**Background**

University labs and robotics firms that develop walking and handling software need a bipedal humanoid robot that is small enough for an ordinary room. Their robots fall, are switched off in awkward poses and are handled limp. Most buyers repair them on a bench with hand tools. We expect to sell 3,000 a year.

**Goals**

- 1.32 m tall, with 27 driven axes, so that feet and hands can be placed and turned freely.
- 3 kg in each hand, held out briefly at full reach and carried close to the body for longer. The hands need not grasp.
- Reach of at least 400 mm from shoulder to palm.
- Walk at 1.5 m/s on level floors, and bend both knees to 90° with both hands loaded.
- Run 2 hours at a mean draw of 210 W.
- See the room ahead, and the floor about a metre in front.
- When power is lost, no joint may damage its own wiring, whatever the pose.

**Constraints**

- At most 40 kg ready to run, so that two people can lift it.
- At most 450 mm wide with the arms at its sides, to pass between benches.
- It takes the labs' standard battery pack: 46.8 V, 9 Ah, 80 × 120 × 182 mm, 2.5 kg. The pack is changed without tools.
- No voltage above 60 V DC.
- It hangs from a safety hoist with two hooks while it learns to walk.
- Dry indoor use.
- Parts and assembly: at most €9,000 each at this volume.
- We have our own assembly hall, a machine shop, sheet-metal work, printing and board assembly. Our usual suppliers offer forging, extrusion, all common kinds of casting, plastic and rubber moulding, grinding, gears, springs and finishing.

**Design reasoning**

**What the body asks of its joints**

1. **Load cases.** I design for a 35 kg robot, or 41 kg with both hands full.

| Axis | Worst static case | Needs, N m | Lasting / peak, N m |
|---|---|---|---|
| Knee | both at 90°, loaded: 402 N / 2 × 0.212 m | 43 | 45 / 120 |
| Hip roll | one leg, loaded: 402 N × 0.117 m | 47 | 45 / 120 |
| Hip pitch | trunk leaning 45°, loaded (estimate) | 27 | 30 / 88 |
| Ankle pitch | one leg, on the toe edge, unloaded: 343 N × 0.142 m | 49 | 16 / 50 |
| Ankle roll | one leg, loaded, on the foot's edge: 402 N × 0.039 m | 16 | 9 / 29 |
| Shoulder | 3 kg at 0.45 m, plus the arm (estimate) | 19 | 8 / 25 |
| Elbow | 3 kg at 0.267 m, plus the forearm (estimate) | 10 | 8 / 25 |
| Wrist pitch | 3 kg at 0.129 m, without the hand's own weight | 4 | 2.5 / 5 |

Waist and hip yaw carry little weight when upright. They use the hip pitch drive.

2. **Sharing out 27 axes.** Each leg gets six, which place and turn a foot freely. Each arm gets seven, so the elbow can move while the hand stays put. The waist gets one.

**One drive, made 81,000 times a year**

3. **Low gearing.** At 1.5 m/s a 0.69 m leg turns at 2.2 rad/s in stance, and I allow three times that in swing. The large motor turns at 457 rad/s. A 100:1 strain-wave gear would leave 4.6 rad/s, which is too slow, and costs more. Two planetary stages, together 14.3:1, give 32 rad/s. Knee and hip roll use 22.5:1.

4. **Three sizes.** Without their driver boards, these are 80 × 54 mm (9 per robot), 56 × 43.5 mm (14) and 44 × 31.5 mm (4). The hardest-worked motor gives 88 / (14.31 × 0.95) = 6.5 N m. Its rotor surface sees 6.5 N m / 148 cm³ = 44 kPa, near the top of what such motors reach briefly. A crossed roller bearing carries each output, so no link that sits on a module needs a second bearing. On 23 of the 27 outputs, pins on the carrier pass through the flange into the link, so torque doesn't rest on screw friction. The other four, in the shoulders, have a neck on which the link is clamped, with a dowel.

5. **Hollow axes for the cables.** Loops outside would snag in falls. Each cable that crosses a joint runs through a PTFE-lined tube and is held on both sides, so it twists instead of bending. Shoulder roll is the hardest case, at about 2,100° per metre. I count on 2,550° for its fine-stranded wire, which needs a life test.

**Keeping the legs light and the shoulders narrow**

6. **Ankle motors in the calf.** One small module on the pitch axis gives 25 N m against the 49 needed. Two modules at the ankle would have 5.2 times the inertia about the knee that they have 85 and 166 mm from it. So both sit in the calf and push the foot through rods. Cranks and foot levers are all 28 mm long, so the two torques add in pitch over the whole travel. Driven against each other, the rods roll the foot.

7. **Shoulder modules inside the torso.** The robot is 371 mm wide over the elbow caps. With the shoulder pitch modules outboard it would be about 455 mm, over the limit.

8. **The battery across the torso.** A pack on the back would hang 2.5 kg behind the waist. Laid across, its middle is 8 mm ahead of the waist axis, and it slides out to the left. The bay's closed right wall and two chest ribs stiffen the frame round the opening.

**Limp joints and falls**

9. **Metal stops.** There are no brakes, which would add mass and cost to 27 drives. Waist, hip pitch, hip yaw, shoulder pitch, shoulder yaw and wrist roll meet stops 3° past their range, as does the knee when it straightens. The ankle stops 1° past. The other joints land on the next link. At the knee's peak torque its lug takes 120 N m / 37 mm = 3.2 kN.

10. **Braking energy.** A full pack stands at 54.6 V. Above 58 V the power board feeds a 4.7 Ω resistor, which takes 58² / 4.7, or about 715 W.

**Links that are also motor mounts**

11. **Die-cast A380 shells.** Links milled from solid would repeat their machining time on every robot, and the cost aim rules that out at 3,000 a year. Dies ask for draft, even walls and a split along the motor. The split then serves as the clamp that holds a module or neck. Only seats, holes and a few grooves are machined, with 0.5 mm of stock on most faced joints. Yoke, wrist bracket and foot parts fit both sides, which saves dies.

12. **Steel where the sections are small.** The ankle cross is investment-cast in stainless steel, as it carries two crossing pivots and both ankle stops. The rods are flat, so they are laser-cut from 42CrMo4.

13. **Covers.** They are PC-ABS, mostly about 2 mm thick. Their machine screws have a nylon patch, because liquid thread lock cracks this plastic.

**Eyes in an open face**

14. A cast mast carries a lidar, hung upside down, and a depth camera that looks 48° down. The camera's line of sight meets the floor about 1.2 m ahead. The helmet's back is shut, so the lidar sees only forwards. Upside down, its field runs from 52° below level to 7° above. Screwed flat under the mast's top, it would have the camera's lower edge in front of it, and straight ahead would see only from about level downwards. So two cast ribs hold it 12 mm lower. The edge is then 51 mm ahead of the lidar's middle and 9 mm above it, which is 10° up and clear of the field. The chin hides the floor nearer than about 1.5 m from the lidar, but the camera looks there.

**Making**

- Die-cast and machined: links, frames, head mast, foot.
- Turned: module housings, shields, flanges, shafts and collars.
- Moulded: covers, rubber soles and hands.
- Investment-cast: cranks and ankle crosses.
- Bought: motors, gear sets, bearings, encoders, battery, computer, lidar, camera and fasteners.
- Boards: one driver per module, and one power board. Legs are fused at 12 A, arms at 6 A.

**Assembly and service**

1. Build each module from the rear of its housing. The rotor goes in before the stator, whose pins overhang it.
2. Build the torso frame round the shoulder modules, and set it on the waist module.
3. Close the pelvis round the waist and hip modules.
4. Fit the boards, the head mast with its sensors and the arms' first links, then the torso covers and head shells.
5. Fit cradle, roll module and yoke to each hip. Build the leg on the bench from its yaw module down to the sole, plugging its cables before each link is shut. Then clamp it into the yoke, and fit the hip's cap and cover.
6. Slide in the battery, then build the rest of each arm outward.

For repair, take out the battery first, then open the links in reverse. The caps over the arm and knee flange screws are glued and are replaced each time.

**Check against the brief**

- Height: met, 1,319 mm. Axes: met, 27.
- Payload: at full reach shoulder (19 N m) and elbow (10 N m) meet it with their 25 N m peak. At the wrist 3 kg takes 3.8 of 5 N m, and whether the rest carries the hand itself has to be worked out. The glued rubber hands need a load test. Shoulder, elbow and wrist pitch can't hold that pose for long, so carrying means a hanging arm or a steeply raised forearm.
- Reach: met, 450 mm.
- Walking at 1.5 m/s: to be tested.
- Loaded knee bend: met briefly with the weight over the ankles, 43 N m against 120 peak. Against 45 lasting the margin is too thin for a robot not yet weighed, so how long it can stay down is to be tested.
- Run time: not shown. 46.8 V × 9 Ah / 210 W = 2.0 h has no reserve, so an aged pack or an early cut-off misses it. The pack's usable energy has to be measured; if it falls short, the buyer must choose between a larger pack and a shorter run.
- Sight: met. The camera sees the floor. The lidar's middle is 1.23 m up, and it sees to 7° above level, so from 0.09 m / tan 7° = 0.7 m on it sees all that stands as high as the robot. At 3 m it sees up to 1.6 m; what lies above that line stays hidden. There is no view behind.
- Limp joints: to be tested. The stops are sized for a limp swing or a stalled drive. Running into them at full speed is left to the controller to prevent. Once the new stop has cut the supply, only the shorted windings slow a joint, so that is to be tested too.
- Falls: no sum shows that links, head and sensors survive one. Drop tests have to settle it.
- Mass: 35 kg is what I design for, against 40 allowed. The pieces' masses have yet to be added up to confirm it.
- Width: met, 371 mm with the hands in front of the hips, which they would strike if the arms hung straight down.
- Battery: its nominal size fits, with 0.3 mm of play front and back, from which the tolerances of pack and cast bay still have to be taken. A sprung catch is worked by hand.
- 60 V: to be tested under hard braking, also with the new stop cutting the supply in the midst of it.
- Hoist: two M6 eyes take about 200 N each at rest. A caught fall is to be tested.
- Dry indoor use: met. There is no ingress rating.
- Volume: the processes suit 3,000 a year.
- Cost: not costed. Parts and assembly have to be priced against the €9,000 before dies are ordered. One drive family, planetary gears and shared dies serve it.

Trade-offs, all of them still open:

- Without power the robot sinks, and slowed only by friction it could crush a hand. So each driver shorts its motor's windings when the supply fails. A slowly turning motor gives too little voltage to switch the transistors, so a capacitor on the driver keeps the three lower ones on for at least a minute. This leaves time to pull the hand out, but doesn't hold the weight off one that is caught. The braking and that minute have to be tested. Until the charge is gone, limp joints are harder to move by hand; afterwards only friction slows them.
- The stop command comes by radio. On the body only the battery's button cuts the drives. The robot needs a large stop button on its back, and a receiver that cuts the drives' supply without the computer, also when the signal is lost. This need is missed: the receiver, a 25 A switch on the power board and a place where falls don't strike the button have to be worked out.
- On one leg with full hands, the ankle can't hold the toe edge (57 N m against 50). Either the controller keeps the weight within 50 / 402 = 0.124 m ahead of the ankle, which the buyer would have to agree to, or the calf needs stronger modules.
- Full ankle roll near full toe-down brings a rod against the shank, and only the controller keeps the arms off the torso. In a limp robot nothing prevents either. Rod or shank must be reshaped for clearance, and arms and torso need buffers where they can meet: an inward stop on the shoulder roll would cost reach across the chest, and wouldn't hold off the forearm.

The model that follows still lacks the new stop. This holds up its release, and so does the test of the shorted windings: without either someone could be hurt.

design.py (build123d, millimetres) builds the pieces and their assembly, and ends with product, the parts list, where each made piece names the folder of its shop programs. Its other words: bodies: what moves as one, the first standing still; joins: how the copies of a body hold; joints: a tree, each at 0 in the pose drawn; loops: pins that close a linkage; couples: gears, screws, belts and cables; order: each copy with the way it comes from, and how far; show: about six seconds of the product at work; yearly: how many are made in a year; spec: the ratings, loads, sizes and flows of such a product; drives: what moves each axis; tools: tool points with their payload; balances: it walks, flies, swims or balances; harnesses: wires and cables with their ends, holds and runs, cut to length; tolerances: datums, sizes and fits that matter, by piece. Part 1 of 6:

FILE: design.py
import math
from collections import defaultdict, namedtuple
from functools import cache

from build123d import *

# Each link has its own frame: origin on its joint, x forward, y left, z up when the robot stands. Sizes are those of the left limbs.

# ---------------------------------------------------------------- axes
# Rated torques are what the motors bear
# The large drivers give 17 A rms for them and 51 A for the peaks; thermistors in winding and bridge cut the current back
Axis_ = namedtuple("Axis_", "parent origin tilt about limits rated peak speed")
HIP_Y, HIP_Z = 64.5, -102.7
ROLL_OUT, ROLL_DOWN, HIP_TILT = 52, 30.5, 10
YAW_X, YAW_Z = 25, -124
KNEE_X, KNEE_Y, KNEE_Z = -78.3, 2, -177.3
SHANK, ANKLE_DROP = 300, 17.5
SHOULDER_Y, SHOULDER_Z, SHOULDER_TILT = 100, 292, 16
BARREL_Y, BARREL_Z = 38, -14
ARM_Y, ARM_Z = 6, -103
ELBOW_X, ELBOW_Z = 16, -80.5
FOREARM, FOREARM_Y, FOREARM_Z = 100, 2, -10
WRIST, WRIST_SPAN = 38, 46
WAIST = Axis_("pelvis", (0, 0, 0), (0, 0, 0), (0, 0, 1), (-155, 155), 30, 88, 1830)
AXES = {
    "hip pitch": Axis_("pelvis", (0, HIP_Y, HIP_Z), (0, 0, 0), (0, 1, 0), (-154, 154), 30, 88, 1830),
    "hip roll": Axis_("hip pitch", (0, ROLL_OUT, -ROLL_DOWN), (0, -HIP_TILT, 0), (1, 0, 0), (-30, 170), 45, 120, 1150),
    "hip yaw": Axis_("hip roll", (YAW_X, 0, YAW_Z), (0, 0, 0), (0, 0, 1), (-158, 158), 30, 88, 1830),
    "knee": Axis_("hip yaw", (KNEE_X, KNEE_Y, KNEE_Z), (0, HIP_TILT, 0), (0, 1, 0), (0, 165), 45, 120, 1150),
    "ankle pitch": Axis_("knee", (0, 0, -SHANK), (0, 0, 0), (0, 1, 0), (-50, 30), 16, 50, 1720),
    "ankle roll": Axis_("ankle pitch", (0, 0, -ANKLE_DROP), (0, 0, 0), (1, 0, 0), (-15, 15), 9, 29, 1720),
    "shoulder pitch": Axis_("waist", (0, SHOULDER_Y, SHOULDER_Z), (SHOULDER_TILT, 0, 0), (0, 1, 0), (-177, 153), 8, 25, 2120),
    # The joint's own links are clear over all of this; inward the controller keeps the arm off the torso
    "shoulder roll": Axis_("shoulder pitch", (0, BARREL_Y, BARREL_Z), (-SHOULDER_TILT, 0, 0), (1, 0, 0), (-91, 129), 8, 25, 2120),
    "shoulder yaw": Axis_("shoulder roll", (0, ARM_Y, ARM_Z), (0, 0, 0), (0, 0, 1), (-150, 150), 8, 25, 2120),
    "elbow": Axis_("shoulder yaw", (ELBOW_X, 0, ELBOW_Z), (0, 0, 0), (0, 1, 0), (-60, 120), 8, 25, 2120),
    "wrist roll": Axis_("elbow", (FOREARM, FOREARM_Y, FOREARM_Z), (0, 0, 0), (1, 0, 0), (-113, 113), 8, 25, 2120),
    "wrist pitch": Axis_("wrist roll", (WRIST, 0, 0), (0, 0, 0), (0, 1, 0), (-92.5, 92.5), 2.5, 5, 1260),
    "wrist yaw": Axis_("wrist pitch", (WRIST_SPAN, 0, 0), (0, 0, 0), (0, 0, 1), (-92.5, 92.5), 2.5, 5, 1260),
}
POSE = {"hip pitch": (17, 8), "hip roll": (40, -13), "hip yaw": (101, -93), "knee": (75, 96), "ankle pitch": (0, -36), "ankle roll": (0, 0),
        "shoulder pitch": (3, -26), "shoulder roll": (30, 99), "shoulder yaw": (-22, -80), "elbow": (96, 82),
        "wrist roll": (-11, -10), "wrist pitch": (-27, -59), "wrist yaw": (-40, -49)}
WAIST_POSE = 3
PELVIS_HEIGHT, PELVIS_LEAN = 78.8, (0.9, -4.6, 0)

# ---------------------------------------------------------------- general sizes
DRAFT = 1.5
SLOPE = math.tan(math.radians(DRAFT))
WALL, COVER_WALL = 2.4, 2.2                # castings, mouldings
STOCK = 0.5                                # on cast faces that are machined
SEAM = 0.3                                 # between covers
PILOT = 1.5                                # how far a flange enters its link
SLIT = 0.4                                 # between the halves of a clamp, so that its screws squeeze what it holds
PITCH = {2: 0.4, 2.5: 0.45, 3: 0.5, 4: 0.7, 5: 0.8, 6: 1}
CLEAR = {2: 2.4, 2.5: 2.9, 2.9: 3.3, 3: 3.4, 4: 4.5, 5: 5.5}
HEADS = {("ISO4762", 2): (3.8, 2, 1.5), ("ISO4762", 2.5): (4.5, 2.5, 2), ("ISO4762", 3): (5.5, 3, 2.5), ("ISO4762", 4): (7, 4, 3),
         ("ISO4762", 5): (8.5, 5, 4), ("ISO7380", 3): (5.7, 1.65, 2), ("ISO7380", 4): (7.6, 2.2, 2.5), ("ISO7380", 5): (9.5, 2.75, 3),
         ("ISO10642", 3): (6.72, 1.86, 2), ("ISO10642", 4): (8.96, 2.48, 2.5), ("ISO10642", 5): (11.2, 3.1, 3),
         ("TAPPING", 2.9): (5.5, 2.4, 2)}   # across, high, key
NYLON = "nylon patch"                      # locks the screws of plastic covers, which a liquid lock would crack
X, Y, Z = Vector(1, 0, 0), Vector(0, 1, 0), Vector(0, 0, 1)

# A machined hole. kind: drill, sink (countersunk to "more"), flat, ream (with a lead-in to "more"), tap ("depth" of thread),
# seat (milled, from diameter "more" outward), groove (milled in a half bore of diameter "more"), journal (a pin of diameter "more" is left standing),
# track (a slot round "at"; "more" is its first end, and the degrees that it runs on clockwise, seen along "way")
Bore = namedtuple("Bore", "kind at way d depth more", defaults=[0])


class Bolts(namedtuple("Bolts", "standard d length grip seats way lock", defaults=["thread lock"])):
    """Screws that bear at "seats", point along "way" and clamp a thickness of "grip"."""

    def through(self, sunk=0, opens=Vector()):
        """opens: the axis along which the wells are widened outward, so that they break cleanly out of a round wall."""
        head, middle = HEADS[self.standard, self.d][0], sum(map(Vector, self.seats), Vector()) / len(self.seats)
        if self.standard == "ISO10642":
            return [Bore("sink", Vector(p) - self.way * sunk, self.way, CLEAR[self.d], self.grip + sunk + 0.3, head + 2 * sunk) for p in self.seats]
        wells = [Bore("flat", p - self.way * sunk + opens * math.copysign(2, (p - middle).dot(opens)), self.way, round(head + 0.5 + 4 * opens.length, 1), sunk)
                 for p in map(Vector, self.seats) if sunk]
        return wells + [Bore("drill", Vector(p), self.way, CLEAR[self.d], self.grip + 0.3) for p in self.seats]

    def tapped(self, wall=0):
        """wall: the thickness of a wall that is tapped right through."""
        return [Bore("tap", Vector(p) + self.way * self.grip, self.way, self.d, max(wall, self.length - self.grip) + 2 * PITCH[self.d]) for p in self.seats]


def spot(frame, x=0, y=0, z=0):
    return (frame * Pos(x, y, z)).position


def heading(frame, way):
    return spot(frame, *way) - frame.position


def circle(d, count, first=0):
    return [(d / 2 * math.cos(a), d / 2 * math.sin(a)) for a in (math.radians(first + 360 * k / count) for k in range(count))]


def oblong(u0, u1, v0, v1, r):
    return [(u0 + r, v0 + r, r), (u1 - r, v0 + r, r), (u1 - r, v1 - r, r), (u0 + r, v1 - r, r)]


def both_sides(half):
    """An outline from its half at positive u, listed upward."""
    return half + [(-u, v, r) for u, v, r in reversed(half) if u]


def mount(face, output, sockets):
    """A drive's frame: on its output face, z the way the output looks, x the way its sockets open."""
    return Location(Plane(face, x_dir=sockets, z_dir=output))


def sided(p, side):
    return Vector(Vector(p).X, side * Vector(p).Y, Vector(p).Z)


def sided_frame(frame, side):
    return Location(Plane(sided(frame.position, side), x_dir=sided(heading(frame, X), side), z_dir=sided(heading(frame, Z), side)))


# ---------------------------------------------------------------- end stops
# Without power the joints still turn, at first against their shorted windings and later freely. Metal meets metal just past each range, before a cable twists too far or a cover is struck.
OVERRUN, ANKLE_OVERRUN, STOP_GAP = 3, 1, 0.4       # degrees from the end of a range to its stop; play beside what passes
Lug = namedtuple("Lug", "inside outside angles")   # radii, and the degrees round the joint's axis between which a fixed lug stands
WAIST_LUG, HIP_LUG, KNEE_LUG = Lug(40.4, 45, (246, 270)), Lug(40.4, 49, (-22, 0)), Lug(31.2, 43, (92, 112))
SHOULDER_LUG, ARM_LUG = Lug(30.4, 35.5, (-12, 0)), Lug(28.4, 33, (-90, -66))
WAIST_LUG_TOP, ARM_LUG_HEIGHT, LUG_DRAFT = 7.5, 8, 0.8
SHOULDER_BUTTRESS, KNEE_DOG = 28, 12               # degrees: the width of the shoulder's lug behind its tooth, and of the shank's lug
TRACK_WIDTH, WRIST_STOP = {3: 6.35, 4: 7.94}, 135  # for a stop screw's head, by its thread; degrees round of the wrist's screw
HORN, HEEL = (17, 3, 33, 6), (-10, 6, 12.6)        # on the ankle cross: reach, tip radius, degrees from the spine, half width; from x, to x, half width


def stops(axis, overrun=OVERRUN):
    return axis.limits[0] - overrun, axis.limits[1] + overrun


def turning_lug(lug, axis):
    """The lug on the turning link, at the joint's zero: it meets one flank of the fixed lug at each stop."""
    low, high = stops(axis)
    return lug._replace(angles=(lug.angles[1] - low, lug.angles[0] + 360 - high))


def sector(inside, outside, angles):
    """A lug's outline: its flanks are radial, and its inner face touches the inside radius."""
    first, last = angles
    inside /= math.cos(math.radians(last - first) / 2)
    return [(*circle(2 * r, 1, angle)[0], 0) for r, angle in ((inside, first), (outside, first), (outside, last), (inside, last))]


def about_y(x=0, y=0, z=0):
    """A frame on an axis along y, whose degrees count from straight up."""
    return mount((x, y, z), Y, Z)


# ---------------------------------------------------------------- drive modules: depths count back from the output face
PROUD, SHIELD, BOARD_ROOM, BOARD, BALL_WIDTH, MAGNET = 1, 2.5, 2.5, 1.6, 4, 2
AIR_GAP, FLANGE_COLLAR, VENT, NECK, NECK_COLLAR = 0.4, 1.5, 3, 10, 1.6
WAVE_WASHER, CODE_DISC, RUNNING = 0.5, 1, 0.3      # the washer's fitted height, the disc's thickness, the gap beside what spins
BONDED, LEAD_IN = 0.02, 0.3                        # play of a seat for retaining compound; chamfer of a reamed hole
KEY_PIN, THERMISTOR = (1.5, 3), (0.8, 147)         # the pin that clocks the stator; the thermistor's pins: diameter, degrees round
DOG_STEP = 0.5                                     # a carrier's pins are this much thicker where they are pressed into the flange
POLES, POLE_RING = 28, (1.5, 0.7)                  # of the motors and of their code discs; the disc's magnet ring: width, how far it stands proud
HEAD_GAP, TOOTH_TIP, PIN_LUG = 0.5, 0.75, 1        # between a winding head and the gear case; how far the coils lie behind the stator's bore; thickness of a pin's lug
LOCK_DEPTH = 14                                    # of the three radial screws that lock a large module in a saddle


class Drive(namedtuple("Drive", "name od length dish lip roller gears neck nose rings stator overhang ball shaft_bore tube flange_screws case_screws board_d board_circle phases disc magnet gear_case")):
    """roller: bore, outside, width; ball: bore, outside; rings: pitch circles of the ring gears; stator: outside, bore, stack; screws: size, count, circle;
    gears, nose: lengths of the gear case's body and of its nose, which lies inside the rotor; neck: length of the body's end that lies inside the winding head;
    dish: how far the middle of the end shield, and the driver with it, is set in;
    phases: the pins' radius, degrees apart and diameter; disc, magnet, gear_case: outside of the rotor's code disc, the output's magnet and the ring gears."""
    roller_front = property(lambda s: PROUD + s.lip)
    roller_back = property(lambda s: s.roller_front + s.roller[2])
    case_back = property(lambda s: s.roller_back + s.gears)
    gears_front = property(lambda s: s.roller_back + FLANGE_COLLAR)
    gears_back = property(lambda s: s.case_back + s.nose)
    gears_middle = property(lambda s: s.case_back - 1.3 if s.nose else (s.gears_front + s.gears_back) / 2 - 0.5)
    seat_back = property(lambda s: s.case_back - s.neck)
    neck_d = property(lambda s: s.winding_bore - 2 * HEAD_GAP)
    winding_bore = property(lambda s: s.stator[1] + 2 * TOOTH_TIP)
    stack_front = property(lambda s: s.seat_back + HEAD_GAP + s.overhang)
    stack_back = property(lambda s: s.stack_front + s.stator[2])
    shield_front = property(lambda s: s.length - SHIELD)
    hub_front = property(lambda s: s.shield_front - s.dish)
    shield_back = property(lambda s: s.length - s.dish)
    board_front = property(lambda s: s.shield_back + BOARD_ROOM)
    board_bore = property(lambda s: s.magnet - 2.5)
    nose_d = property(lambda s: s.rings[0] + 4 if s.nose else 0)
    tube_bore = property(lambda s: s.tube[0] - 2 * s.tube[1])
    ball_back = property(lambda s: s.hub_front - WAVE_WASHER)
    disc_back = property(lambda s: s.shield_back - 0.1)
    dog_height = property(lambda s: 0.8 * s.flange_screws[0])
    dog_root = property(lambda s: s.flange_screws[0] + DOG_STEP)
    vent_depth = property(lambda s: s.shield_front - 2)

    def pattern(self, screws, frame, z):
        return [spot(frame, x, y, z) for x, y in circle(screws[2], screws[1], 180 / screws[1])]

    def flange_bolts(self, frame, grip, length, standard="ISO4762"):
        return Bolts(standard, self.flange_screws[0], length, grip, self.pattern(self.flange_screws, frame, grip), heading(frame, -Z))

    def case_bolts(self, frame):
        d = self.case_screws[0]
        return Bolts("ISO10642", d, 2 * d + 2, d, self.pattern(self.case_screws, frame, d - PROUD), heading(frame, -Z))

    def stop_bolt(self, angle):
        """An end stop: a screw in one of the housing's spare holes, whose head runs in a track of the link."""
        d, _, pitch_circle = self.case_screws
        return Bolts("ISO4762", d, d + 2, 0, [(*circle(pitch_circle, 1, angle)[0], -PROUD)], -Z)

    def stop_track(self, frame, angle, axis):
        """angle: where the screw stands in the frame at the joint's zero."""
        d, _, pitch_circle = self.case_screws
        across, high, _ = HEADS["ISO4762", d]
        half, out = stops(axis)[1] - math.degrees((TRACK_WIDTH[d] - across) / pitch_circle), heading(frame, Z)
        start = spot(frame, *circle(pitch_circle, 1, angle - half)[0], -PROUD)
        return Bore("track", spot(frame, z=-PROUD), out, TRACK_WIDTH[d], high + STOP_GAP, (start, 2 * half))

    def board_bolts(self, frame=Location(), spacer=0):
        seats = [spot(frame, x, y, -self.board_front - BOARD - spacer) for x, y in circle(self.board_circle, 2, 90)]
        return Bolts("ISO4762", 2, 12 if spacer else 5, BOARD + spacer, seats, heading(frame, Z))

    def bridge_bolts(self):
        """A third screw, between the phase pins, holds the transistors down on their pad."""
        places = circle(self.board_circle, 1, -self.phases[1] / 2) if self.name in BRIDGES else []
        return self.board_bolts()._replace(seats=[Vector(x, y, -self.board_front - BOARD) for x, y in places])

    def board_holes(self):
        return [(p.X, p.Y) for p in self.board_bolts().seats + self.bridge_bolts().seats]

    def lock_bolts(self, frame, grip, length=10):
        """Countersunk screws through a saddle into the housing's wall; the second is the one at the back."""
        seats = circle(self.od + 2 * grip, 3, 60)
        return [Bolts("ISO10642", 5, length, grip, [spot(frame, x, y, -LOCK_DEPTH)], heading(frame, (-x, -y, 0)).normalized()) for x, y in seats]

    def lead_pins(self):
        """x, y and diameter of the stator's pins: three phases, and the winding's thermistor."""
        radius, step, d = self.phases
        angles = [(k * step, d) for k in (-1, 0, 1)] + [(THERMISTOR[1] + math.degrees(1.7 * k / radius), THERMISTOR[0]) for k in (-1, 1)]
        return [(*circle(2 * radius, 1, angle)[0], size) for angle, size in angles]

    def half_bridges(self):
        """The middle of each phase's pair of transistors."""
        return [(x - BRIDGES[self.name][0], y) for x, y, _ in self.lead_pins()[:3]]

    def key_pin(self):
        """A frame on its inner end, looking outward."""
        return mount((KEY_PIN[1] + 0.2 - self.od / 2, 0, -self.stack_front - self.stator[2] / 2), -X, Z)

    def ring_pins(self):
        """Radial pins that take the ring gears' torque: frames on their inner ends, looking outward."""
        count, _, _, entry = RING_PINS.get(self.name, (0, 0, 0, 0))
        return [mount((x, y, -(self.gears_front + self.seat_back - 1) / 2), (x, y, 0), Z) for x, y in circle(self.roller[1] - 2 * entry, count)]

    def dog_pins(self):
        """The output carrier's pins: they pass through the flange and drive the link."""
        count = self.flange_screws[1] // 2
        return circle(self.flange_screws[2], count, 180 / count)

    def dog_bores(self, frame):
        d = self.flange_screws[0] + 0.02
        return [Bore("ream", spot(frame, x, y), heading(frame, Z), d, self.dog_height + 3, d + 2 * LEAD_IN) for x, y in self.dog_pins()]

    def link_bores(self, frame):
        """A link's seat on the flange, and its holes for the carrier's pins."""
        return [Bore("seat", spot(frame, z=-PILOT), heading(frame, Z), self.roller[0], PILOT), *self.dog_bores(frame)]

    def cup_seat(self, frame, depth):
        return Bore("seat", spot(frame, z=-PROUD - depth), heading(frame, Z), self.od, depth, self.roller[0])

    def saddle(self, frame, start, depth):
        return Bore("seat", spot(frame, z=-start), heading(frame, -Z), self.od, depth, self.od - 2)


# Teeth of sun, planet and ring: 28, 35 and 98 of module 0.45 in the large first stage; of module 0.3, 37, 29 and 95 in the small first stage and 24, 36 and 96 in both mini stages.
# These suns keep a rim of 1.4 tooth depths over their cable bores
LARGE = Drive("Large", 80, 54, 1, 2, (50, 66, 8), 11, 2.5, 8, (44.1, 57), (76, 61, 26), 2.5, (12, 18), 10, (8, 0.2), (5, 6, 36), (4, 6, 73), 75, 70, (30.4, 23.5, 2), 26, 12, 66)
SMALL = Drive("Small", 56, 43.5, 0, 1.5, (35, 46, 5), 8, 0, 5, (28.5, 41), (52, 40, 19), 2.5, (12, 18), 10, (8, 0.35), (4, 4, 25), (3, 4, 51), 53, 47, (19.3, 28, 1.2), 26, 12, 46)
MINI = Drive("Mini", 44, 31.5, 0, 1.5, (20, 31, 5), 10, 0, 0, (28.8, 28.8), (40, 28, 7.5), 1.5, (10, 15), 7, (4, 0.2), (2.5, 4, 14.5), (3, 4, 37), 42, 37, (14.7, 28, 1.2), 22, 9, 32)
STAGES = {"Slow": (LARGE, 4.5, 5), "Fast": (LARGE, 4.5, 3.18), "Small": (SMALL, 3.57, 4.5), "Mini": (MINI, 5, 5)}
RING_PINS = {"Large": (3, 5, 8, 2.2), "Small": (2, 4, 6, 1.3)}           # count, diameter, length, depth in the ring gears, which are bored through the housing's holes
BRIDGES = {"Large": (5.7, 7), "Small": (3.9, 4.4)}                       # how far the transistors stand behind their phase pin; length of the pad on them
DOWEL = (4, 10)
THERMAL_PAD, PAD_MARGIN = 1.9, 1                                         # free thickness, which the 1 high transistors squeeze to 1.5; its distance from the code disc
COOLING_GROOVES, COOLING_GROOVE = (26, 29, 32, 37, 40), (1.3, 0.5)       # round the large housings: depths behind the output face; width, depth

# ---------------------------------------------------------------- arms
BARREL_R, BARREL_FACE, BARREL_FRONT, BARREL_BACK = 31.5, 25.5, 27.5, -31.5
FORK_FRONT, FORK_BACK, FORK_GAP, FORK_WALL, FORK_GRIP, ARM_CAP = 38, -37.5, 0.7, 3, 5, 41
# Pitch and yaw modules lie so that the pitch output passes over the yaw driver when the shoulder rolls inward
NECK_START, ARM_YAW_FACE = -1, -11
NECK_RIBS, NECK_MIDDLE, NECK_SCREW = ((2.25, 4.1), (8, 9.8)), 6, (22, 6.6)     # along a neck: its clamp's ribs, its dowel; across and along it: the screws
ARM_SEAM, ARM_GAP = -81, 0.8                                             # where the upper arm turns under the shoulder's fork
# The shoulder pitch modules read their output at the front, from a ring on the bearing collar, and their cable tubes stand still
ENCODER_RING, READ_HEAD, LEAD_GROOVE = (42, 2.2), (43, 60, 2.4, 56), (5, 3.6)      # outside, width; bore, outside, thickness, degrees to each side; width, depth

# A link that is clamped on a neck flange and ends in a barrel; "neck" and "drive" are frames in the link.
Barrel = namedtuple("Barrel", "axes rows backs ends neck drive clamp more")
SHOULDER = Barrel("yzx", [(BARREL_Y, BARREL_Z - BARREL_R, BARREL_Z + BARREL_R, BARREL_FRONT, 4, 4), (24, -43, 21, BARREL_FRONT, 4, 4),
                          (11, -35, 27, BARREL_FRONT, 6, 5), (NECK_START + 1.8, -31.2, 30.7, BARREL_FRONT, 24, 22)],
                  [BARREL_BACK] * 4, ("round", "open"), mount((0, NECK_START, 0), Y, X), mount((BARREL_FACE, BARREL_Y, BARREL_Z), X, (0, -1, 0.8)),
                  Bolts("ISO4762", 4, 16, 7, [(-7, NECK_START + NECK_SCREW[1], NECK_SCREW[0] * way) for way in (-1, 1)], X), None)
UPPER_ARM = Barrel("zxy", [(ARM_SEAM - ARM_GAP - ARM_Z, -33, 33, 33.4, 31, 31), (0, -33, 33, 33.4, 29, 29), (-11, -32.5, 27.8, 32.7, 27, 26, 20, 20), (-26, -30.5, 19.4, 30, 22, 20, 9, 9),
                           (-43, -27, 10.5, 27, 15, 12, 4, 4), (-62, -21.5, 9, 27, 8, 6, 4, 4), (-88, -14.3, 9, 27, 4, 4)],
                   [-33.4, -33.4, -33, -32, -31, -31, -31], ("open", "open"), mount((0, 0, ARM_YAW_FACE), -Z, Y), mount((ELBOW_X, BARREL_FACE, ELBOW_Z), Y, (-0.6, 0, 1)),
                   Bolts("ISO4762", 4, 16, 7, [(-NECK_SCREW[0], -7, ARM_YAW_FACE - NECK_SCREW[1]), (21.2, -7, ARM_YAW_FACE - NECK_MIDDLE)], Y),
                   Bolts("ISO4762", 3, 20, 12, [(-23, -12, -35)], Y))
ARM_WINDOW, ARM_WINDOW_HALF = oblong(ARM_YAW_FACE - 0.5, -3, 21, 40, 1), 14          # z, x: the yaw motor shows at the top of the scoop

# A link that forks round a barrel and ends in a sleeve; "saddle" gives the depths on its module between which the sleeve grips.
Fork = namedtuple("Fork", "axes base rows backs swing flange drive saddle clamp clip")
SLEEVE_R, SLEEVE_SCREW, KEY_SEAT, FORK_HOLE = 33.5, 30.3, 33.1, (-6, -37)
# The fork's one arm takes the whole pitch moment across its flat side. Ribs beside the cable's way run from z, y to z, y
FORK_RIBS, FORK_RIB = [((-14, -8), (-50, -9)), ((-14, 9), (-36, 12)), ((-5, 17), (-46, 27.5))], 2.2
SPIGOT_R, SPIGOT_END = 29.7, -92                                         # the shoulder's sleeve goes on inside the upper arm
FORK_NOTCH, FORK_NOTCH_HALF = [(-58.5, -14, 3), (-52, -33, 3), (-30, -33, 3), (-30, -14, 3)], 22.5         # z, y: lets the pitch output into the sleeve
CLIP, LARGE_CLIP = (2.6, 2.7, 8, 5), (3.5, 3.3, 9, 6)                    # bore, its height over the base, width, length
CLIP_LEVEL = FORK_FRONT - FORK_WALL - CLIP[1]
SHOULDER_CLIP, UPPER_ARM_CLIP = (link.drive * Rot(0, 0, turn) * mount((SMALL.od / 2 + CLIP[1], 0, -38), -Z, -X)
                                 for link, turn in ((SHOULDER, -11), (UPPER_ARM, -11)))                    # on the roll and elbow modules' housings
SHOULDER_FORK = Fork("zyx", 0, [(0, -31, 31, FORK_FRONT, 5, 5), (-16, -26.5, 33.5, FORK_FRONT, 5, 5, 6, 6), (-29, -18, 36.5, FORK_FRONT, 5, 5, 10, 9),
                                (-43, -24, 38.5, 37.5, 13, 13, 19, 17), (-60, ARM_Y - SLEEVE_R, ARM_Y + SLEEVE_R, 34.5, 27, 26),
                                (ARM_SEAM, ARM_Y - SLEEVE_R, ARM_Y + SLEEVE_R, 33.3, 30, 29)],
                     [FORK_BACK, FORK_BACK, FORK_BACK, -37, -34.5, -33.3], [(-54, -60, 4), (50, -60, 4), (50, 60, 4), (8, 54, 4), (-25, 25.5, 7)],
                     mount((BARREL_FACE, 0, 0), X, -Z), mount((0, ARM_Y, ARM_Z + ARM_YAW_FACE), -Z, X), (SPIGOT_END - ARM_Z - ARM_YAW_FACE, SMALL.length),
                     Bolts("ISO4762", 2.5, 12, 7, [(-7, ARM_Y + y, z) for y in (-SLEEVE_SCREW, SLEEVE_SCREW) for z in (-64.5, -75)], X),
                     mount((CLIP_LEVEL, 0, -25), -Z, X))
FOREARM_BAND = (52.5, 67)                                                # from x, to x: it clamps the roll motor by its rear end, and leaves the rest bare
FOREARM_FORK = Fork("xzy", FOREARM_Y, [(0, -31, 31, FORK_FRONT, 8, 6), (18, -35.5, 27.5, FORK_FRONT, 9, 7, 6, 5), (36, -41, 23.5, FORK_FRONT, 14, 12, 9, 8),
                                       (52, FOREARM_Z - SLEEVE_R, FOREARM_Z + SLEEVE_R, 37.3, 25, 23), (FOREARM_BAND[1], FOREARM_Z - SLEEVE_R, FOREARM_Z + SLEEVE_R, 35.4, 31, 30)],
                    [FORK_BACK, FORK_BACK, -37, -32.3], [(-40, -70, 5), (-16, -62, 5), (0, 0, 33.2), (32, 25, 5), (33, 50, 5), (-40, 50, 5)],
                    mount((0, BARREL_FACE, 0), Y, (1, 0, -0.2)), mount((FOREARM, FOREARM_Y, FOREARM_Z), X, Y), (FOREARM - FOREARM_BAND[1], SMALL.length),
                    Bolts("ISO4762", 2.5, 12, 7, [(FOREARM - SMALL.vent_depth, FOREARM_Y - 7, FOREARM_Z + z) for z in (-SLEEVE_SCREW, SLEEVE_SCREW)], Y),
                    mount((29, CLIP_LEVEL, -5.8), (1, 0, -0.2), Y))
ELBOW_COVER_BOLTS = Bolts("ISO4762", 2.5, 12, 7, [(45, FOREARM_Y - 7, FOREARM_Z + z) for z in (-28.3, 28.3)], Y, NYLON)

WRIST_R, WRIST_FACE, WRIST_FRONT, WRIST_BACK, WRIST_WALL = 24.6, 19, 21, -24.4, 1.8
WRIST_ROUND, WRIST_LID = 7, (16, 0.6)      # the rounding behind each motor; the raised lid over the pitch driver: radius, height
WRIST_ROWS = [(0, -WRIST_R, WRIST_R), (14, WRIST_BACK, 22.5), (24, WRIST_BACK, WRIST_FRONT), (34, WRIST_BACK, WRIST_FRONT)]
WRIST_TOPS = [(WRIST_FRONT, 2.5, 2.5), (WRIST_FRONT, 3.5, 3.5), (WRIST_FRONT, 5, 5, 4, 4), (22, WRIST_ROUND, WRIST_ROUND, 2.5, 2.5)]
WRIST_BACKS = [(WRIST_BACK, WRIST_ROUND, WRIST_ROUND, r, r) for r in (WRIST_ROUND, WRIST_ROUND, 6, 3.5)]
WRIST_PITCH_DRIVE = mount((0, WRIST_FACE, 0), Y, (1, 0, -0.6))
WRIST_YAW_DRIVE = mount((WRIST_SPAN, 0, WRIST_FACE), Z, (-1, -0.5, 0))
WRIST_BOLTS = Bolts("ISO4762", 2.5, 12, 7, [(20, -7, 16.5)], Y)
BRACKET_TOP, BRACKET_BASE, BRACKET_R, BRACKET_GRIP, WRIST_CAP = 30, 5, 27.5, 3.5, 26
# A round cuff that flows into a crowned arm; x, y of the room in which the wrist swings
BRACKET_ARM = [(-0.7, -BRACKET_R, BRACKET_R, BRACKET_R, 27, 27), (6.5, -BRACKET_R, BRACKET_R, 29, 21, 21), (19, -25, 25, BRACKET_TOP, 13, 12), (WRIST, -21.5, 21.5, BRACKET_TOP, 7, 6.5)]
BRACKET_THROAT = [(5.5, -31, 0), (70, -31, 0), (70, WRIST_FRONT + FORK_GAP, 0), (12.1, WRIST_FRONT + FORK_GAP - 6, 6)]
# The arm passes the roll drive's peak: its skin is thick, and between five cored slots its boss is webbed to its rim
BRACKET_SKIN, BRACKET_POCKET = 4.5, [(9.4, -9, 3), (21, -13, 3), (WRIST, 0, -15.5), (21, 13, 3), (9.4, 9, 3)]
BRACKET_SLOTS = [[(WRIST + x, z, 1.6) for end in (-12, 12) for x, z in circle(32, 1, angle + end)] for angle in (-96, -48, 0, 48, 96)]
BRACKET_FLANGE, BRACKET_FOOT = mount((WRIST, WRIST_FACE, 0), Y, -X), mount((0, 0, 0), X, Y)
HAND_STEM = (14, 40)
# The hand starts on the bracket's foot; its palm looks to -y and its thumb to +z. Rows: x, from z, to z, half thickness.
PALM = [(0.9, -25.5, 25.5, 25), (12, -25.5, 25.5, 22.5), (26, -31, 30, 19), (45, -39, 36, 16), (66, -41.5, 38, 13.5), (77, -40, 37, 11), (82, -35, 33, 5.5)]
# Fingers: root x and z, degrees toward the thumb, straight length, curled length, radius at the root and at the tip.
FINGERS = [(60, 28.7, 1, 28, 43, 9.4, 8), (60, 8.8, 0, 28, 49, 9.5, 8.2), (60, -11, -1.5, 28, 44, 9.3, 8), (60, -30.3, -8, 26, 30, 8.8, 7.4), (26, 12, 46, 68, 0, 14, 9.5)]
KNUCKLES, CURL_RADIUS = 83, 42

# ---------------------------------------------------------------- hips (the cradle is drawn about the roll axis)
CRADLE_R, CRADLE_FACE, CRADLE_FRONT, CRADLE_BACK, CRADLE_WALL = 46, 29, 32, -31, 6
PITCH_X, PITCH_Z = (ROLL_DOWN * f(math.radians(HIP_TILT)) for f in (math.sin, math.cos))
CRADLE = [(0, 0, CRADLE_R), (4.5 - ROLL_OUT, 55, 4), (4.5 - ROLL_OUT, 4, 4)]
CRADLE_POCKET = [(-10, 10, 20), (-5, 42.7, 3), (CRADLE_WALL + 2 - ROLL_OUT, 53.3, 2), (CRADLE_WALL + 2 - ROLL_OUT, 0, 2)]
HEAD_RELIEF = oblong(-50, -26, PITCH_Z - 4, PITCH_Z + 4, 2)              # for the deepest flange screw
DRIVER_HOLE, DRIVER_SPOT = 5.5, (6, 5.5)
CRADLE_FLANGE = mount((PITCH_X, -ROLL_OUT, PITCH_Z), Y, Z)
CRADLE_AT = Pos(0, ROLL_OUT, -ROLL_DOWN) * Rot(0, -HIP_TILT, 0)
HIP_FLANGE = CRADLE_AT * CRADLE_FLANGE
ROLL_DRIVE = mount((CRADLE_FACE, 0, 0), X, (0, -1, 0.9))
CRADLE_CLIP = ROLL_DRIVE * Rot(0, 0, -14) * mount((LARGE.od / 2 + LARGE_CLIP[1], 0, -46), -Z, -X)           # on the roll module's housing, far along the pitch axis
CAP_R, CAP_HEIGHT, CAP_SCREW_R, SECTOR_R, KNEE_SECTOR = 42.8, 19, 43, 38.5, -83
YOKE_FLANGE, YOKE_TOP, YOKE_WALL, HUB_GRIP = mount((CRADLE_FACE, 0, 0), X, -Z), 60, 4.2, 6
HIP_YAW_FACE = 4                                                         # above the thigh's origin
YOKE_END = YAW_Z + HIP_YAW_FACE - 0.2
YAW_DRIVE = mount((YAW_X, 0, YAW_Z + HIP_YAW_FACE), -Z, X)
YOKE = [(0, -39, 39, YOKE_TOP, 10, 14), (-28, -41, 41, YOKE_TOP + 6, 20, 25), (-49, -44.6, 44.6, 69.5, 36, 37), (-72, -45.4, 45.4, 70.5, 42, 42),
        (YOKE_END, -46, 46, 71, 44, 43)]
YOKE_RIBS = [(-48, -19, y - 2, y + 2) for y in (-16, 16)]                # from z, to z, from y, to y
YOKE_COVER = [(0, -46, 46, 66, 16, 27), (-40, -47.4, 47.4, 73, 28, 34), (-78, -48.2, 48.2, 74.5, 41, 42), (YOKE_END, -48.4, 48.4, 73.5, 44, 44)]
YOKE_RELIEF = [(-43, 22.8, 10), (-56, 15, 2), (60, 15, 2), (60, 30.8, 2)]          # z, x: clears the cradle
BAND_R, BAND_BACK, BAND_SIDE = 48, -94, -70
BAND_BOLTS = Bolts("ISO4762", 3, 16, 9, [(YAW_X - 9, y, z) for y in (-43, 43) for z in (-106, -82)], X)
YOKE_COVER_BOLTS = [Bolts("ISO7380", 3, 6, 1.2, [(37, 45 * side, -40)], -Y * side, NYLON) for side in (1, -1)]

# ---------------------------------------------------------------- thigh
THIGH_FLANGE, HUB_LENGTH = mount((0, 0, HIP_YAW_FACE), -Z, Y), 16.5
TONGUE = (86, 3.5)                         # diameter and width; in the shells' groove it takes the leg's bending
KNEE_R, KNEE_FACE, KNEE_OUT, KNEE_IN, THIGH_WALL = 46, 25, 30, -33, 2.8
THIGH = [(3, -48, 48, 48, 46, 45), (-12, -48, 47.5, 48, 45, 44), (-50, -55, 39, 45, 34, 32, 39, 37), (-90, -62, 24, 40, 20, 20, 32, 30),
         (-130, -70, 2, 34, 8, 10, 22, 22), (-166, -84, -21, 29.4, 5, 5, 12, 12), (-200, -100, -40, 28, 5, 5, 6, 6)]
THIGH_INSIDE = [-48, -48, -45, -41, -36.5, -32.4, -31]
SCOOP = [(-62, -80, 12), (-88, -51, 20), (KNEE_Z, KNEE_X, 48), (-170, -150, 10), (-62, -150, 10)]      # z, x: where the calf folds in
INNER_SCOOP, INNER_SCOOP_FLOOR = [(-62, -80, 12), (-88, -53, 20), (-121, -46, 9), (KNEE_Z, KNEE_X, -46.6), (-127, -110, 5), (-62, -150, 10)], -28
KNEE_DRIVE = mount((KNEE_X, KNEE_Y + KNEE_FACE, KNEE_Z), Y, (1, 0, 0.75))
THIGH_CLAMP = Bolts("ISO4762", 4, 16, 8, [(x, -8, -2) for x in (-43.8, 43.8)], Y)
THIGH_BOLTS = Bolts("ISO4762", 3, 30, 22, [(-14, -22, -128), (-52, -22, -104)], Y)
HATCH, HATCH_DEPTH = [(-74, -13, 4), (-48, -9, 4), (-50, 4, 4), (-76, 0, 4)], 1.3
HATCH_BOLT = Bolts("ISO7380", 3, 6, 1.2, [(-6, -41.2, -68)], Y, NYLON)
THIGH_SEAM, HUB_LOCK = -10, 8.2
COLLAR_MARKS, COLLAR_MARK_DEPTH = [oblong(-8.6, 0.2, -30, 7, 1.5), oblong(THIGH_SEAM - 0.5, 5, 12, 13, 0)], 0.7       # z, x: the lock screw's recess, and a seam across the collar
KNEE_NOTCH = (-162.5, -44.5, 7)            # z, x, radius: lets the cable in under the knee's cap
THIGH_LOCKS = [Bolts("ISO10642", 4, 12, 6.5, [(0, (LARGE.od / 2 + 6.5) * side, HIP_YAW_FACE - HUB_LOCK)], -Y * side) for side in (1, -1)]

# ---------------------------------------------------------------- shank
SHANK_TOP, SHANK_WALL, KNEE_CAP, FORK_INSIDE, ANKLE_EYE = 42, 3.6, 62, 17.5, 12
SHANK_FLANGE = mount((0, KNEE_FACE, 0), Y, (-0.45, 0, -1))
SHANK_SKIN = [(0, -37, 37, SHANK_TOP, 4, 4), (-14, -36, 40, SHANK_TOP, 4, 4, 6, 5), (-34, -33.5, 56, SHANK_TOP, 4, 4, 21, 17), (-75, -38, 57, 41.6, 4, 4, 22, 17),
              (-108, -32, 56.5, 41.2, 4, 4, 24, 17), (-150, -17, 55, 40.8, 4, 4, 25, 21), (-195, -12.5, 52, 39.4, 4, 4, 25, 26),
              (-235, -12, 44, 32.5, 4, 4, 20, 24), (-268, -12, 17, 27.5, 3, 3, 3, 4), (-287, -9.8, 8.3, 25, 2, 2), (-SHANK, -ANKLE_EYE, ANKLE_EYE, 24, 1.5, 1.5)]
# z, x: the edges of the outer plate, of the inner plate and of the shin guard
PLATE_EDGE = [(-38, 37.1, 4), (-131, 41, -8), (-157, 42, 4), (-172, 42, 4), (-187, 36, -9), (-288, 22, -10), (-325, 8, 5), (-325, -60, 5)]
OUTER_PLATE = [(50, -60, 5), (50, 37, 5), *PLATE_EDGE]
INNER_PLATE = [(-52, -60, 5), (-49.5, -24, 4), (0, 0, -48.5), *PLATE_EDGE]
SHIN_GUARD = [(-38, 45.1, 4), (-19, 55, 4), (-18, 70, 4), (-212, 70, 4), (-208, 50.2, 4), (-157, 42, -4), (-131, 41, 8)]
PLATE_RIM = [(60, -10, 0), (60, 31, 0), (-190, 31, 0), (-276, FORK_INSIDE + 0.3, 0), (-330, FORK_INSIDE + 0.3, 0), (-330, -10, 0)]       # z, y
ANKLE_FACE, RING_R = 18.5, 31.5
UPPER_MOTOR, LOWER_MOTOR = (13, -84), (-3, -166)
UPPER_DRIVE = mount((UPPER_MOTOR[0], ANKLE_FACE, UPPER_MOTOR[1]), Y, -X)
LOWER_DRIVE = mount((LOWER_MOTOR[0], -ANKLE_FACE, LOWER_MOTOR[1]), -Y, (-3, 0, 1))
SOCKET_RELIEF = oblong(-188, -168, -9.5, 7, 1)                           # in the outer plate, over the lower driver
SPINE, SPINE_HALF = [(-190, 8, 16), (-280.3, 0.5, 9)], 13
SPINE_RIBS = [(-212 - 5 * k, 19.9 - 0.82 * k) for k in range(10)]        # z, x: across its front
# Where the plates sit on the core: x, z, half width there
SHANK_POSTS = [(-11, -118, 29), (18, -124, 29), (-2, -204, 24), (0.5, -285, 16.5)]
POST_SECTIONS = [(4.4, 3), (4.4, 3), (4.2, 0.5), (3.6, 0.5)]             # radius, and how far each is drawn out up and down
POST_FACING = 22
PLATE_DOWEL = (3, 8, 3)                                                  # diameter, length, how far it enters the plate
DOWELLED_POSTS = [(SHANK_POSTS[1], -7), (SHANK_POSTS[3], 11)]            # each with its dowel's height above the screw
# The outer plate alone carries the shank from the knee down to the upper posts. There its skin is thicker, and ribs run from z, x to z, x
SHANK_PAD, SHANK_PAD_WALL = [(-12, -30, 3), (-12, 31, 3), (-47, 30, 3), (-60, 27.5, -6), (-132, 20.5, 3), (-132, -15, 3), (-105, -27, 3), (-75, -32.4, 3), (-36, -38.5, -8)], 5.4
SHANK_CLIP = mount((-14.4, SHANK_TOP - SHANK_PAD_WALL - CLIP[1], -35), -Z, Y)
SHANK_RIBS = [((-8, -24), (-100, -24)), ((-55, -13.3), (-116, -11)), ((-22, -4.8), (-119, -1)), ((-22, 4.8), (-121, 8.5)), ((-18, 14.4), (-122, 18)), ((-8, 24), (-50, 25.5))]
PLATE_TAB = (5.5, 4.8, 10, 3, 4)           # the inner plate's tab: how far below and behind the top post's axis, how far it overlaps it; thickness, half width
GUARD_BOLTS = Bolts("ISO7380", 3, 8, 2, [(50, 0, z) for z in (-54, -122)], -X, NYLON)

# ---------------------------------------------------------------- ankle and foot
CRANK, CRANK_GRIP, CRANK_DIP, ROD_Y = 28, 6, 18, 16.5                    # the foot's lever is as long as the cranks, and dips as far
BALLS = {"Crank": ("GE8C", 8, 8), "Foot": ("GEG6C", 6, 9), "Ankle": ("GE8C", 8, 8)}      # spherical plain bearings: type, bore, width of the inner ring
RACE, ROD_THICKNESS, ROD_EYE, ROD_WIDTH = (13, 16, 5), 4.76, 10, 8       # their outer ring: sphere, outside, width
ROD_BOW = {"upper": (6.5, 27, 2), "lower": (11.5, 43, 2.5)}              # forward: the most, how far from the upper eye, and what is left at the lower
SPACER, CRANK_BOSS = 2, 0.7
SHOULDER_SCREWS, SHOULDER_LENGTH = {6: (10, 4.5, 3, 5, 9.5), 8: (13, 5.5, 4, 6, 11)}, 40    # ISO 7379: head across and high, key, thread, its length
PIN_WASHER, NUT = (4.3, 9, 0.8), (5, 8, 4.7)                             # ISO 7089: bore, outside, thick; ISO 4032: thread, across flats, high
PIVOT, BUSH = 8, (10, 7.5, 15)                                           # flanged bush: outside, length, flange
# The pitch pin is bonded in the cross and in the balls of the two bearings that sit in the plates' eyes
BUSH_FLANGE, END_PLAY, PIVOT_Y = 1, 0.15, 20.5
CROSS_BACK, CROSS_FRONT, BLOCK_RIB_TOP = -14, 10, -13
SOLE_Z, SOLE, FOOT_PLATE = -35, 5, 3.8
FOOT_BASE = SOLE_Z + SOLE
FOOT_DECK = FOOT_BASE + FOOT_PLATE

FOOT = [(-32, -31.3, 31.3, 21, 23, 36), (0, -31.8, 31.8, 21, 10, 22), (32, -33.4, 33.4, 21, 8, 18), (60, -34.5, 34.5, 9, 22, 22), (86, -34, 34, -4, 30, 15),
        (112, -31, 31, -13.5, 26, 8), (133, -22, 22, -20.5, 16, 3)]
CHINE = (-16.5, 2.8, 0.7)                  # the edge round the shoe: its height under the ankle, degrees that it falls to the toe, how far it stands in from the sole
CHINE_BEVEL = (5.5, 4.5)                   # above it: across, high
SOLE_OUTLINE = [(-32.5, 0, 34), (8, -233.9, -200), (80, 0, 39.5), (112, -8, 30.5), (112, 8, 30.5), (80, 0, 39.5), (8, 233.9, -200)]
FOOT_OPENING = [(-13.5, -9, 15), (2, -19.2, 10), (28, -19.2, 10), (43.5, -16, 7), (43.5, 16, 7), (28, 19.2, 10), (2, 19.2, 10), (-13.5, 9, 15)]
FOOT_COLLAR = [(1, 22, 17.8), (52, 23, 2), (52, 30, 2), (-30, 30, 2), (-30, 24, 2)]
KEEL_Y, KEEL_HALF, KEEL = 13, 2, [(128, FOOT_DECK + 1), (36, -9), (8, -13), (-22, -13), (-48, FOOT_DECK + 2)]       # the frame's two ribs, between which the block sits
BLOCK_BOLTS = Bolts("ISO10642", 5, 12, FOOT_PLATE, [(x, 0, FOOT_BASE) for x in (-7, 39.5)], Z)
SHELL_BOLTS = Bolts("TAPPING", 2.9, 13, FOOT_PLATE, [(x, y, FOOT_BASE) for x, y in ((-49, 0), (-33, 18.6), (-33, -18.6), (70, 20), (70, -20))], Z)
SOLE_BOLTS = Bolts("ISO7380", 3, 6, 2, [(x, y, FOOT_BASE - 2) for x, y in ((-57, 0), (-28, 0), (19, 24), (19, -24), (70, 0), (105, 0), (114, 27), (114, -27), (133, 11), (133, -11))], Z)
TREAD = [(x, y) for x in (-44, -22, 57, 82, 94, 119) for y in (-12, 12)] + [(x, y) for x in (52, 92) for y in (-27, 27)] + [(6, 0), (88, 0), (46, 0)]

# ---------------------------------------------------------------- pelvis and waist
PELVIS_R, PELVIS_END, PELVIS_TOP, PELVIS_WALL, WAIST_FACE = 46, 62, -15, 3.2, 8
PELVIS_COLLAR, WAIST_SADDLE = (44, 2), -34                              # the collar's radius and top; the saddle's lower end
HIP_DRIVE, WAIST_DRIVE = mount((0, HIP_Y, HIP_Z), Y, X), mount((0, 0, WAIST_FACE), Z, X)
PELVIS_FLANGE = both_sides([(53, HIP_Z - 43, 5), (55, HIP_Z + 44, 5), (44.5, -21, 5)])
PELVIS_BOX, PELVIS_BOX_FRONT = oblong(-27, 27, -132, -38, 9), 59        # the cables turn here
IMU_AT, IMU = mount((PELVIS_BOX_FRONT - WALL, 0, -94), -X, Y), (26, 16, 7)
PELVIS_BOLTS = Bolts("ISO4762", 4, 16, 8, [(-8, y * side, z) for y, z in ((52, HIP_Z - 43.8), (54, HIP_Z + 44.2), (44.3, -22)) for side in (1, -1)], X)
PELVIS_COVER = [(-10, -52, 52), (-17, -61, 61), (-55, -65, 65), (-85, -57, 57), (-112, -46, 46), (-134, -33, 33), (-149, -29, 29), (-156, -28, 28)]
PELVIS_COVER_FRONT = [(47, 36, 36), (56, 38, 36), (64, 38, 34), (65, 32, 30), (65, 24, 24), (63, 10, 10), (42, 7, 7), (14, 5, 5)]
PELVIS_COVER_BACK = [(-46.6, 26, 26), (-49.2, 22, 22), (-51, 17, 17), (-55.5, 14, 14), (-59, 10, 10), (-46, 4, 4), (-31.5, 4, 4), (-12, 4, 4)]
# The flat shield on the back, and the wide bevel that falls from it to the hips: x of the shield's outline, the bevel's depth, its degrees
PELVIS_SHIELD, PELVIS_BEVEL = both_sides([(10, -106, 8), (62, -91, -40), (46, -38, 8), (46, 0, 8)]), (-60, 26, 34)
PELVIS_COVER_BOLTS = Bolts("ISO7380", 3, 8, 2, [(-30.2, y, -143.8) for y in (-12, 12)], X, NYLON)
PELVIS_JOIN_BOLTS = Bolts("TAPPING", 2.9, 13, 5, [(-5, y, -23) for y in (-57.3, 57.3)], X)
WAIST_R, WAIST_NECK, WAIST_TOP = 39, 33, 46
WAIST_PLATE = oblong(-47, 47, -52, 52, 8)
WAIST_RIM, WAIST_SEAT, WAIST_POST = WAIST_TOP - 0.4, WAIST_TOP + 0.7, 14    # the torso stands only on four posts, which are faced, as are its seats
WAIST_BOLTS = Bolts("ISO4762", 5, 16, 7, [(x, y, WAIST_SEAT - 7) for x in (-24, 24) for y in (-38, 38)], Z)

# ---------------------------------------------------------------- torso
TORSO_BACK = [(50, -64, 64, -62, 9, 9), (112, -95, 95, -68, 20, 22), (215, -100, 100, -69, 22, 23), (292, -102, 102, -67, 24, 23),
              (317, -97, 97, -60, 28, 24), (326, -89.5, 89.5, -55, 29, 24), (331.5, -78, 78, -49.5, 30, 24), (335, -58, 58, -44, 34, 30)]
TORSO_FRONT = [(*row[:3], *front) for row, front in zip(TORSO_BACK, [(58, 14, 13), (68, 40, 24), (81, 58, 37), (69, 52, 32), (58, 44, 28), (53, 41, 27), (48.5, 38, 26), (44, 34, 30)])]
RIM_GROOVE = (53, 54.3, 0.7)                                            # round the covers' lower edge: from z, to z, depth
TORSO_CREASES, FLANK_HALF, SHOULDER_WINDOW = (1, 2), 41, 37.7
BATTERY, BATTERY_FACE, BATTERY_LENGTH = (-32, 48, 112, 232), 99, 182    # from x, to x, from z, to z
CATCH = (-20, -4, 82, 2.2)                                               # the battery's sprung catch: from x, to x, y of its face, height
FRAME = both_sides([(42, WAIST_TOP + 6, 6), (82.4, 112, 5), (87, 250, 5), (68, 319, 5)])
# The battery's bay is open only to the left. Its right wall, and ribs that run from the frame's foot to its deck, keep it from racking
BAY_END, BAY_LEAN = BATTERY_FACE - BATTERY_LENGTH - 1.2, 4               # y of the right wall at its foot; how far it leans out
CHEST_RIBS, CHEST_RIB = (24, 48), [(59, 46), (108, 62.5), (215, 73), (240, 70), (320, 43)]              # y of each; z, x of their edge
FRAME_BACK, FRAME_FRONT, FRAME_WALL, DECK = -35.5, 38, 3, 324
SHOULDER_DRIVE = Pos(0, SHOULDER_Y, SHOULDER_Z) * Rot(SHOULDER_TILT, 0, 0) * mount((0, NECK_START, 0), Y, -X)
SHOULDER_RIBS, SHOULDER_SADDLE = (18, 28), (15, 18)                      # depths on a shoulder module: of the ribs that grip it; start and length of their bore
LEDGE = (17, 262.5)                                                      # y, z: holds an arm's cable far behind its shoulder module
TORSO_CLIP = Pos(-CLIP[2] / 2 - 0.5, LEDGE[0], LEDGE[1] + 0.08) * Rot(0, 1, 0) * mount((0, 0, CLIP[1]), Y, -Z)
FRAME_BOLTS = Bolts("ISO4762", 4, 16, 8, [(8, y * side, z) for y, z in ((70, 244.5), (40, 317.5), (56, 88)) for side in (1, -1)], -X)
BACK_BOLTS = Bolts("ISO7380", 3, 8, 2, [(-48, y * side, z) for y, z in ((66, 122), (70, 282)) for side in (1, -1)], X, NYLON)
BACK_PLUGS = {122: -68.2, 282: -67.7}                                   # the cover's face at those heights
PLUG_HEAD = (11, 0.7)                                                   # across, thick: it lies flush in a rebate
CHEST_BOLTS = Bolts("TAPPING", 2.9, 13, FRAME_WALL, [(FRAME_FRONT - FRAME_WALL, y * side, z) for y, z in ((32, 72), (30, 306)) for side in (1, -1)], X)
FLANK_BOLTS, SHOULDER_COVER_BOLTS = ([Bolts("ISO7380", 3, 6, 2.2, [(x - 2.2 * way, y, z) for y, z in tabs], X * way, NYLON) for x, way in ((FRAME_BACK, 1), (FRAME_FRONT, -1))]
                                     for tabs in ([(68, 100), (80.3, 268)], [(68, 311)]))
HANDLE_PATH, HANDLE_WIDTH, HANDLE_X = [(-57, 310.5), (-57, 330), (-40, 349), (40, 349), (57, 330), (57, 310.5)], 15, (-62.8, -72)
HANDLE_BOLTS = Bolts("ISO4762", 5, 30, 21, [(-67, y, 318) for y in (-57, 57)], X)
EYES = [(-14, y, DECK) for y in (-66, 66)]
VENT_SLOTS = (128, 146, 164, 182, 200, 218)
POWER_BOARD, POWER_BOARD_AT = (112, 70), mount((-40, 0, 135), -X, -Y)
POWER_BOARD_HOLES = [(x, y) for x in (-51, 51) for y in (-30, 30)]
COMPUTER, COMPUTER_AT = (104, 62, 14), mount((-38, 0, 229), -X, -Y)
COMPUTER_HOLES = [(x, y) for x in (-47, 47) for y in (-26, 26)]
FAN, FAN_PITCH = (40, 10), 32
SOCKET_AT = mount((FRAME_BACK, -70, 176), -X, Z)
RESISTOR_AT, RESISTOR = mount((FRAME_BACK, 71, 186), -X, Z), (50, 16, 16)
RESISTOR_HOLES = [(-20, -11), (20, 11)]
SPEAKER_AT, SPEAKER = mount((FRAME_FRONT, 0, 280), X, Y), (40, 18, 32)   # side, depth, screw pitch
SPEAKER_PORT = [(0, 272, 1.5), (8.5, 286, 1.5), (-8.5, 286, 1.5)]

# ---------------------------------------------------------------- head
HEAD_BACK = [(335.3, -58, 58, -45, 40, 36), (347, -47, 47, -40, 38, 34), (364, -40, 40, -38, 36, 33), (380, -43, 43, -41, 38, 36), (400, -52, 52, -50, 46, 44),
             (432, -59, 59, -62, 53, 54), (468, -61, 61, -66, 54, 57), (498, -54, 54, -58, 48, 50), (517, -37, 37, -40, 34, 36), (527, -11, 11, -12, 10, 11)]
HEAD_FRONT = [(*row[:3], *front) for row, front in zip(HEAD_BACK, [(45, 40, 36), (39, 38, 34), (35, 36, 32), (47, 38, 40), (62, 44, 52), (69, 48, 55),
                                                                     (76, 46, 56), (65, 45, 52), (44, 34, 39), (13, 10, 12)])]
FACE, LIGHT_WIDTH = both_sides([(0, 420, 35), (41, 429, 10), (48, 457, 6)]), 3.5       # it is open: lidar and camera look through it
LINER_WALL, LINER_BACK, LINER_TOP = 1.5, -13, 456
HEAD_BOLTS = Bolts("TAPPING", 2.9, 13, 5, [(-5, y * side, z) for y, z in ((31.3, 358), (20, 510)) for side in (1, -1)], X)
LIDAR_DROP, LIDAR_RIB = 12, 8              # it hangs on two ribs under the mast's top, to look out under the camera: their depth and width
LIDAR_AT, LIDAR = mount((-4, 0, 492 - LIDAR_DROP), -Z, X), (65, 60, 48, 36)           # side, height, screw pitches
CAMERA_DIP, CAMERA = 48, (90, 25, 25, 45)                                # length, height, depth, screw pitch
CAMERA_AT = mount((40, 0, 478), heading(Rot(0, CAMERA_DIP, 0), X), Y)
# The mast is an I-beam: two flanges that spread to its foot, and a web between them
MAST, MAST_HALF, MAST_WAIST = 5, 26, (13, 466)                           # it is narrow for the lidar's view: half width, up to z
MAST_SEAT, MAST_FOOT, MAST_STAY, MAST_WEB = DECK - 0.7, 33, 4, 3         # z of the faced joint; the foot's half length; thickness of rear flange and web
MAST_PATH = [(22, DECK + 1.5), (-20, 384), (-41.5, 428), (-41.5, 494.5), (54.5, 494.5), (32, 474.2)]
STAY_PATH = [(-30, DECK + 1.5), (-30, 378), (-53, 427), (-53, 476), (-41.8, 482)]
MAST_WINDOW = [(0, DECK + 9, 9), (-6, DECK + 18, 8)]                     # lets the cables out through the web
MICROPHONES_AT, MICROPHONES = mount((42, 0, 497), Z, Y), (52, 14, 5)
MICROPHONE_PORTS = [(y, 499.5) for y in (-18, -6, 6, 18)]
LAMP, LAMP_INSET, LAMP_END = 2, 2.8, 4     # the LED string behind the light guide: diameter, its place inside the face's edge, y of its ends at the chin

# ---------------------------------------------------------------- sockets
PLUGS = {"XT30": (10, 2.6), "JST GH 2": (3.5, 2.3), "Nano-Fit 1x4": (7, 2.4), "JST PH 4": (2.4, 2.6), "JST PH 4 SMD": (2.4, 3)}     # how far it stands out, height of its wires
# On the drivers: kind and mouth in the module's frame. J1 and J2 are in parallel, as are J4 and J5: one takes the bus in, the other passes it on.
# J3 feeds thinner wires, behind a fuse of its own.
SOCKETS = {"Large": {"J1": ("XT30", -5, -22), "J2": ("XT30", -5, 22), "J3": ("Nano-Fit 1x4", -20.4, 0), "J4": ("JST GH 2", 0, -10.5), "J5": ("JST GH 2", 0, 10.5)},
           "Small": {"J1": ("Nano-Fit 1x4", -0.5, -12), "J2": ("Nano-Fit 1x4", -0.5, 12), "J3": ("JST PH 4 SMD", -15.2, 0)},
           "Mini": {"J1": ("JST PH 4", 3, -10.2), "J2": ("JST PH 4", 3, 10.2)}}
# Cables are tied to the drivers through pairs of slots: before the tube, and before J1 and J2.
TIES = {"Large": {"tube": (10.5, 0), "J1": (17, -23), "J2": (17, 23)}, "Small": {"tube": (8.5, 0)}, "Mini": {"tube": (7, 0)}}
TIE_SLOT = (4, 1.8, 6.2)                    # length, width, pitch
PEG, PEG_PITCHES = (1.7, 3.2), {"Nano-Fit 1x2": 2.5, "Nano-Fit 1x4": 7.5}       # a header's two pegs: across, behind its mouth
# On the power board: kind, mouth, the way it opens, nets.
POWER_SOCKETS = {"J1": ("XT60", 24, 6, 0, "GND PACK"), "J2": ("XT30", -15.5, -27, -90, "GND VLEFT_LEG"), "J7": ("XT30", 15.5, -27, -90, "GND VRIGHT_LEG"),
                 "J8": ("JST GH 2", -3.8, -33.5, -90, "LEGS_A LEGS_B"), "J9": ("JST GH 2", 3.8, -33.5, -90, "LEGS_A LEGS_B"),
                 "J3": ("Nano-Fit 1x4", -39, 30, 90, "VLEFT GND LEFT_A LEFT_B"), "J4": ("Nano-Fit 1x4", 39, 30, 90, "VRIGHT GND RIGHT_A RIGHT_B"),
                 "J5": ("JST XH 8", -8, 33, 90, "+12V GND LEGS_A LEGS_B LEFT_A LEFT_B RIGHT_A RIGHT_B"), "J6": ("JST XH 2", 20, 33, 90, "+12V GND"),
                 "J10": ("Nano-Fit 1x2", -48, 0, 180, "VBRAKE DUMP")}


# ================================================================ shapes that the pieces share
def point(axes, *values):
    return Vector(*(values[axes.index(a)] for a in "xyz"))


def turned(profile, frame=Location()):
    """A profile of (diameter, z) revolved about the frame's z."""
    with BuildPart(mode=Mode.PRIVATE) as part:
        with BuildSketch(Plane.XZ):
            Polygon(*[(d / 2, z) for d, z in profile], align=None)
        revolve(axis=Axis.Z)
    return part.part.solid().moved(frame)


def ring(bore, od, z0, z1, frame=Location()):
    return turned([(bore, z0), (od, z0), (od, z1), (bore, z1)], frame)
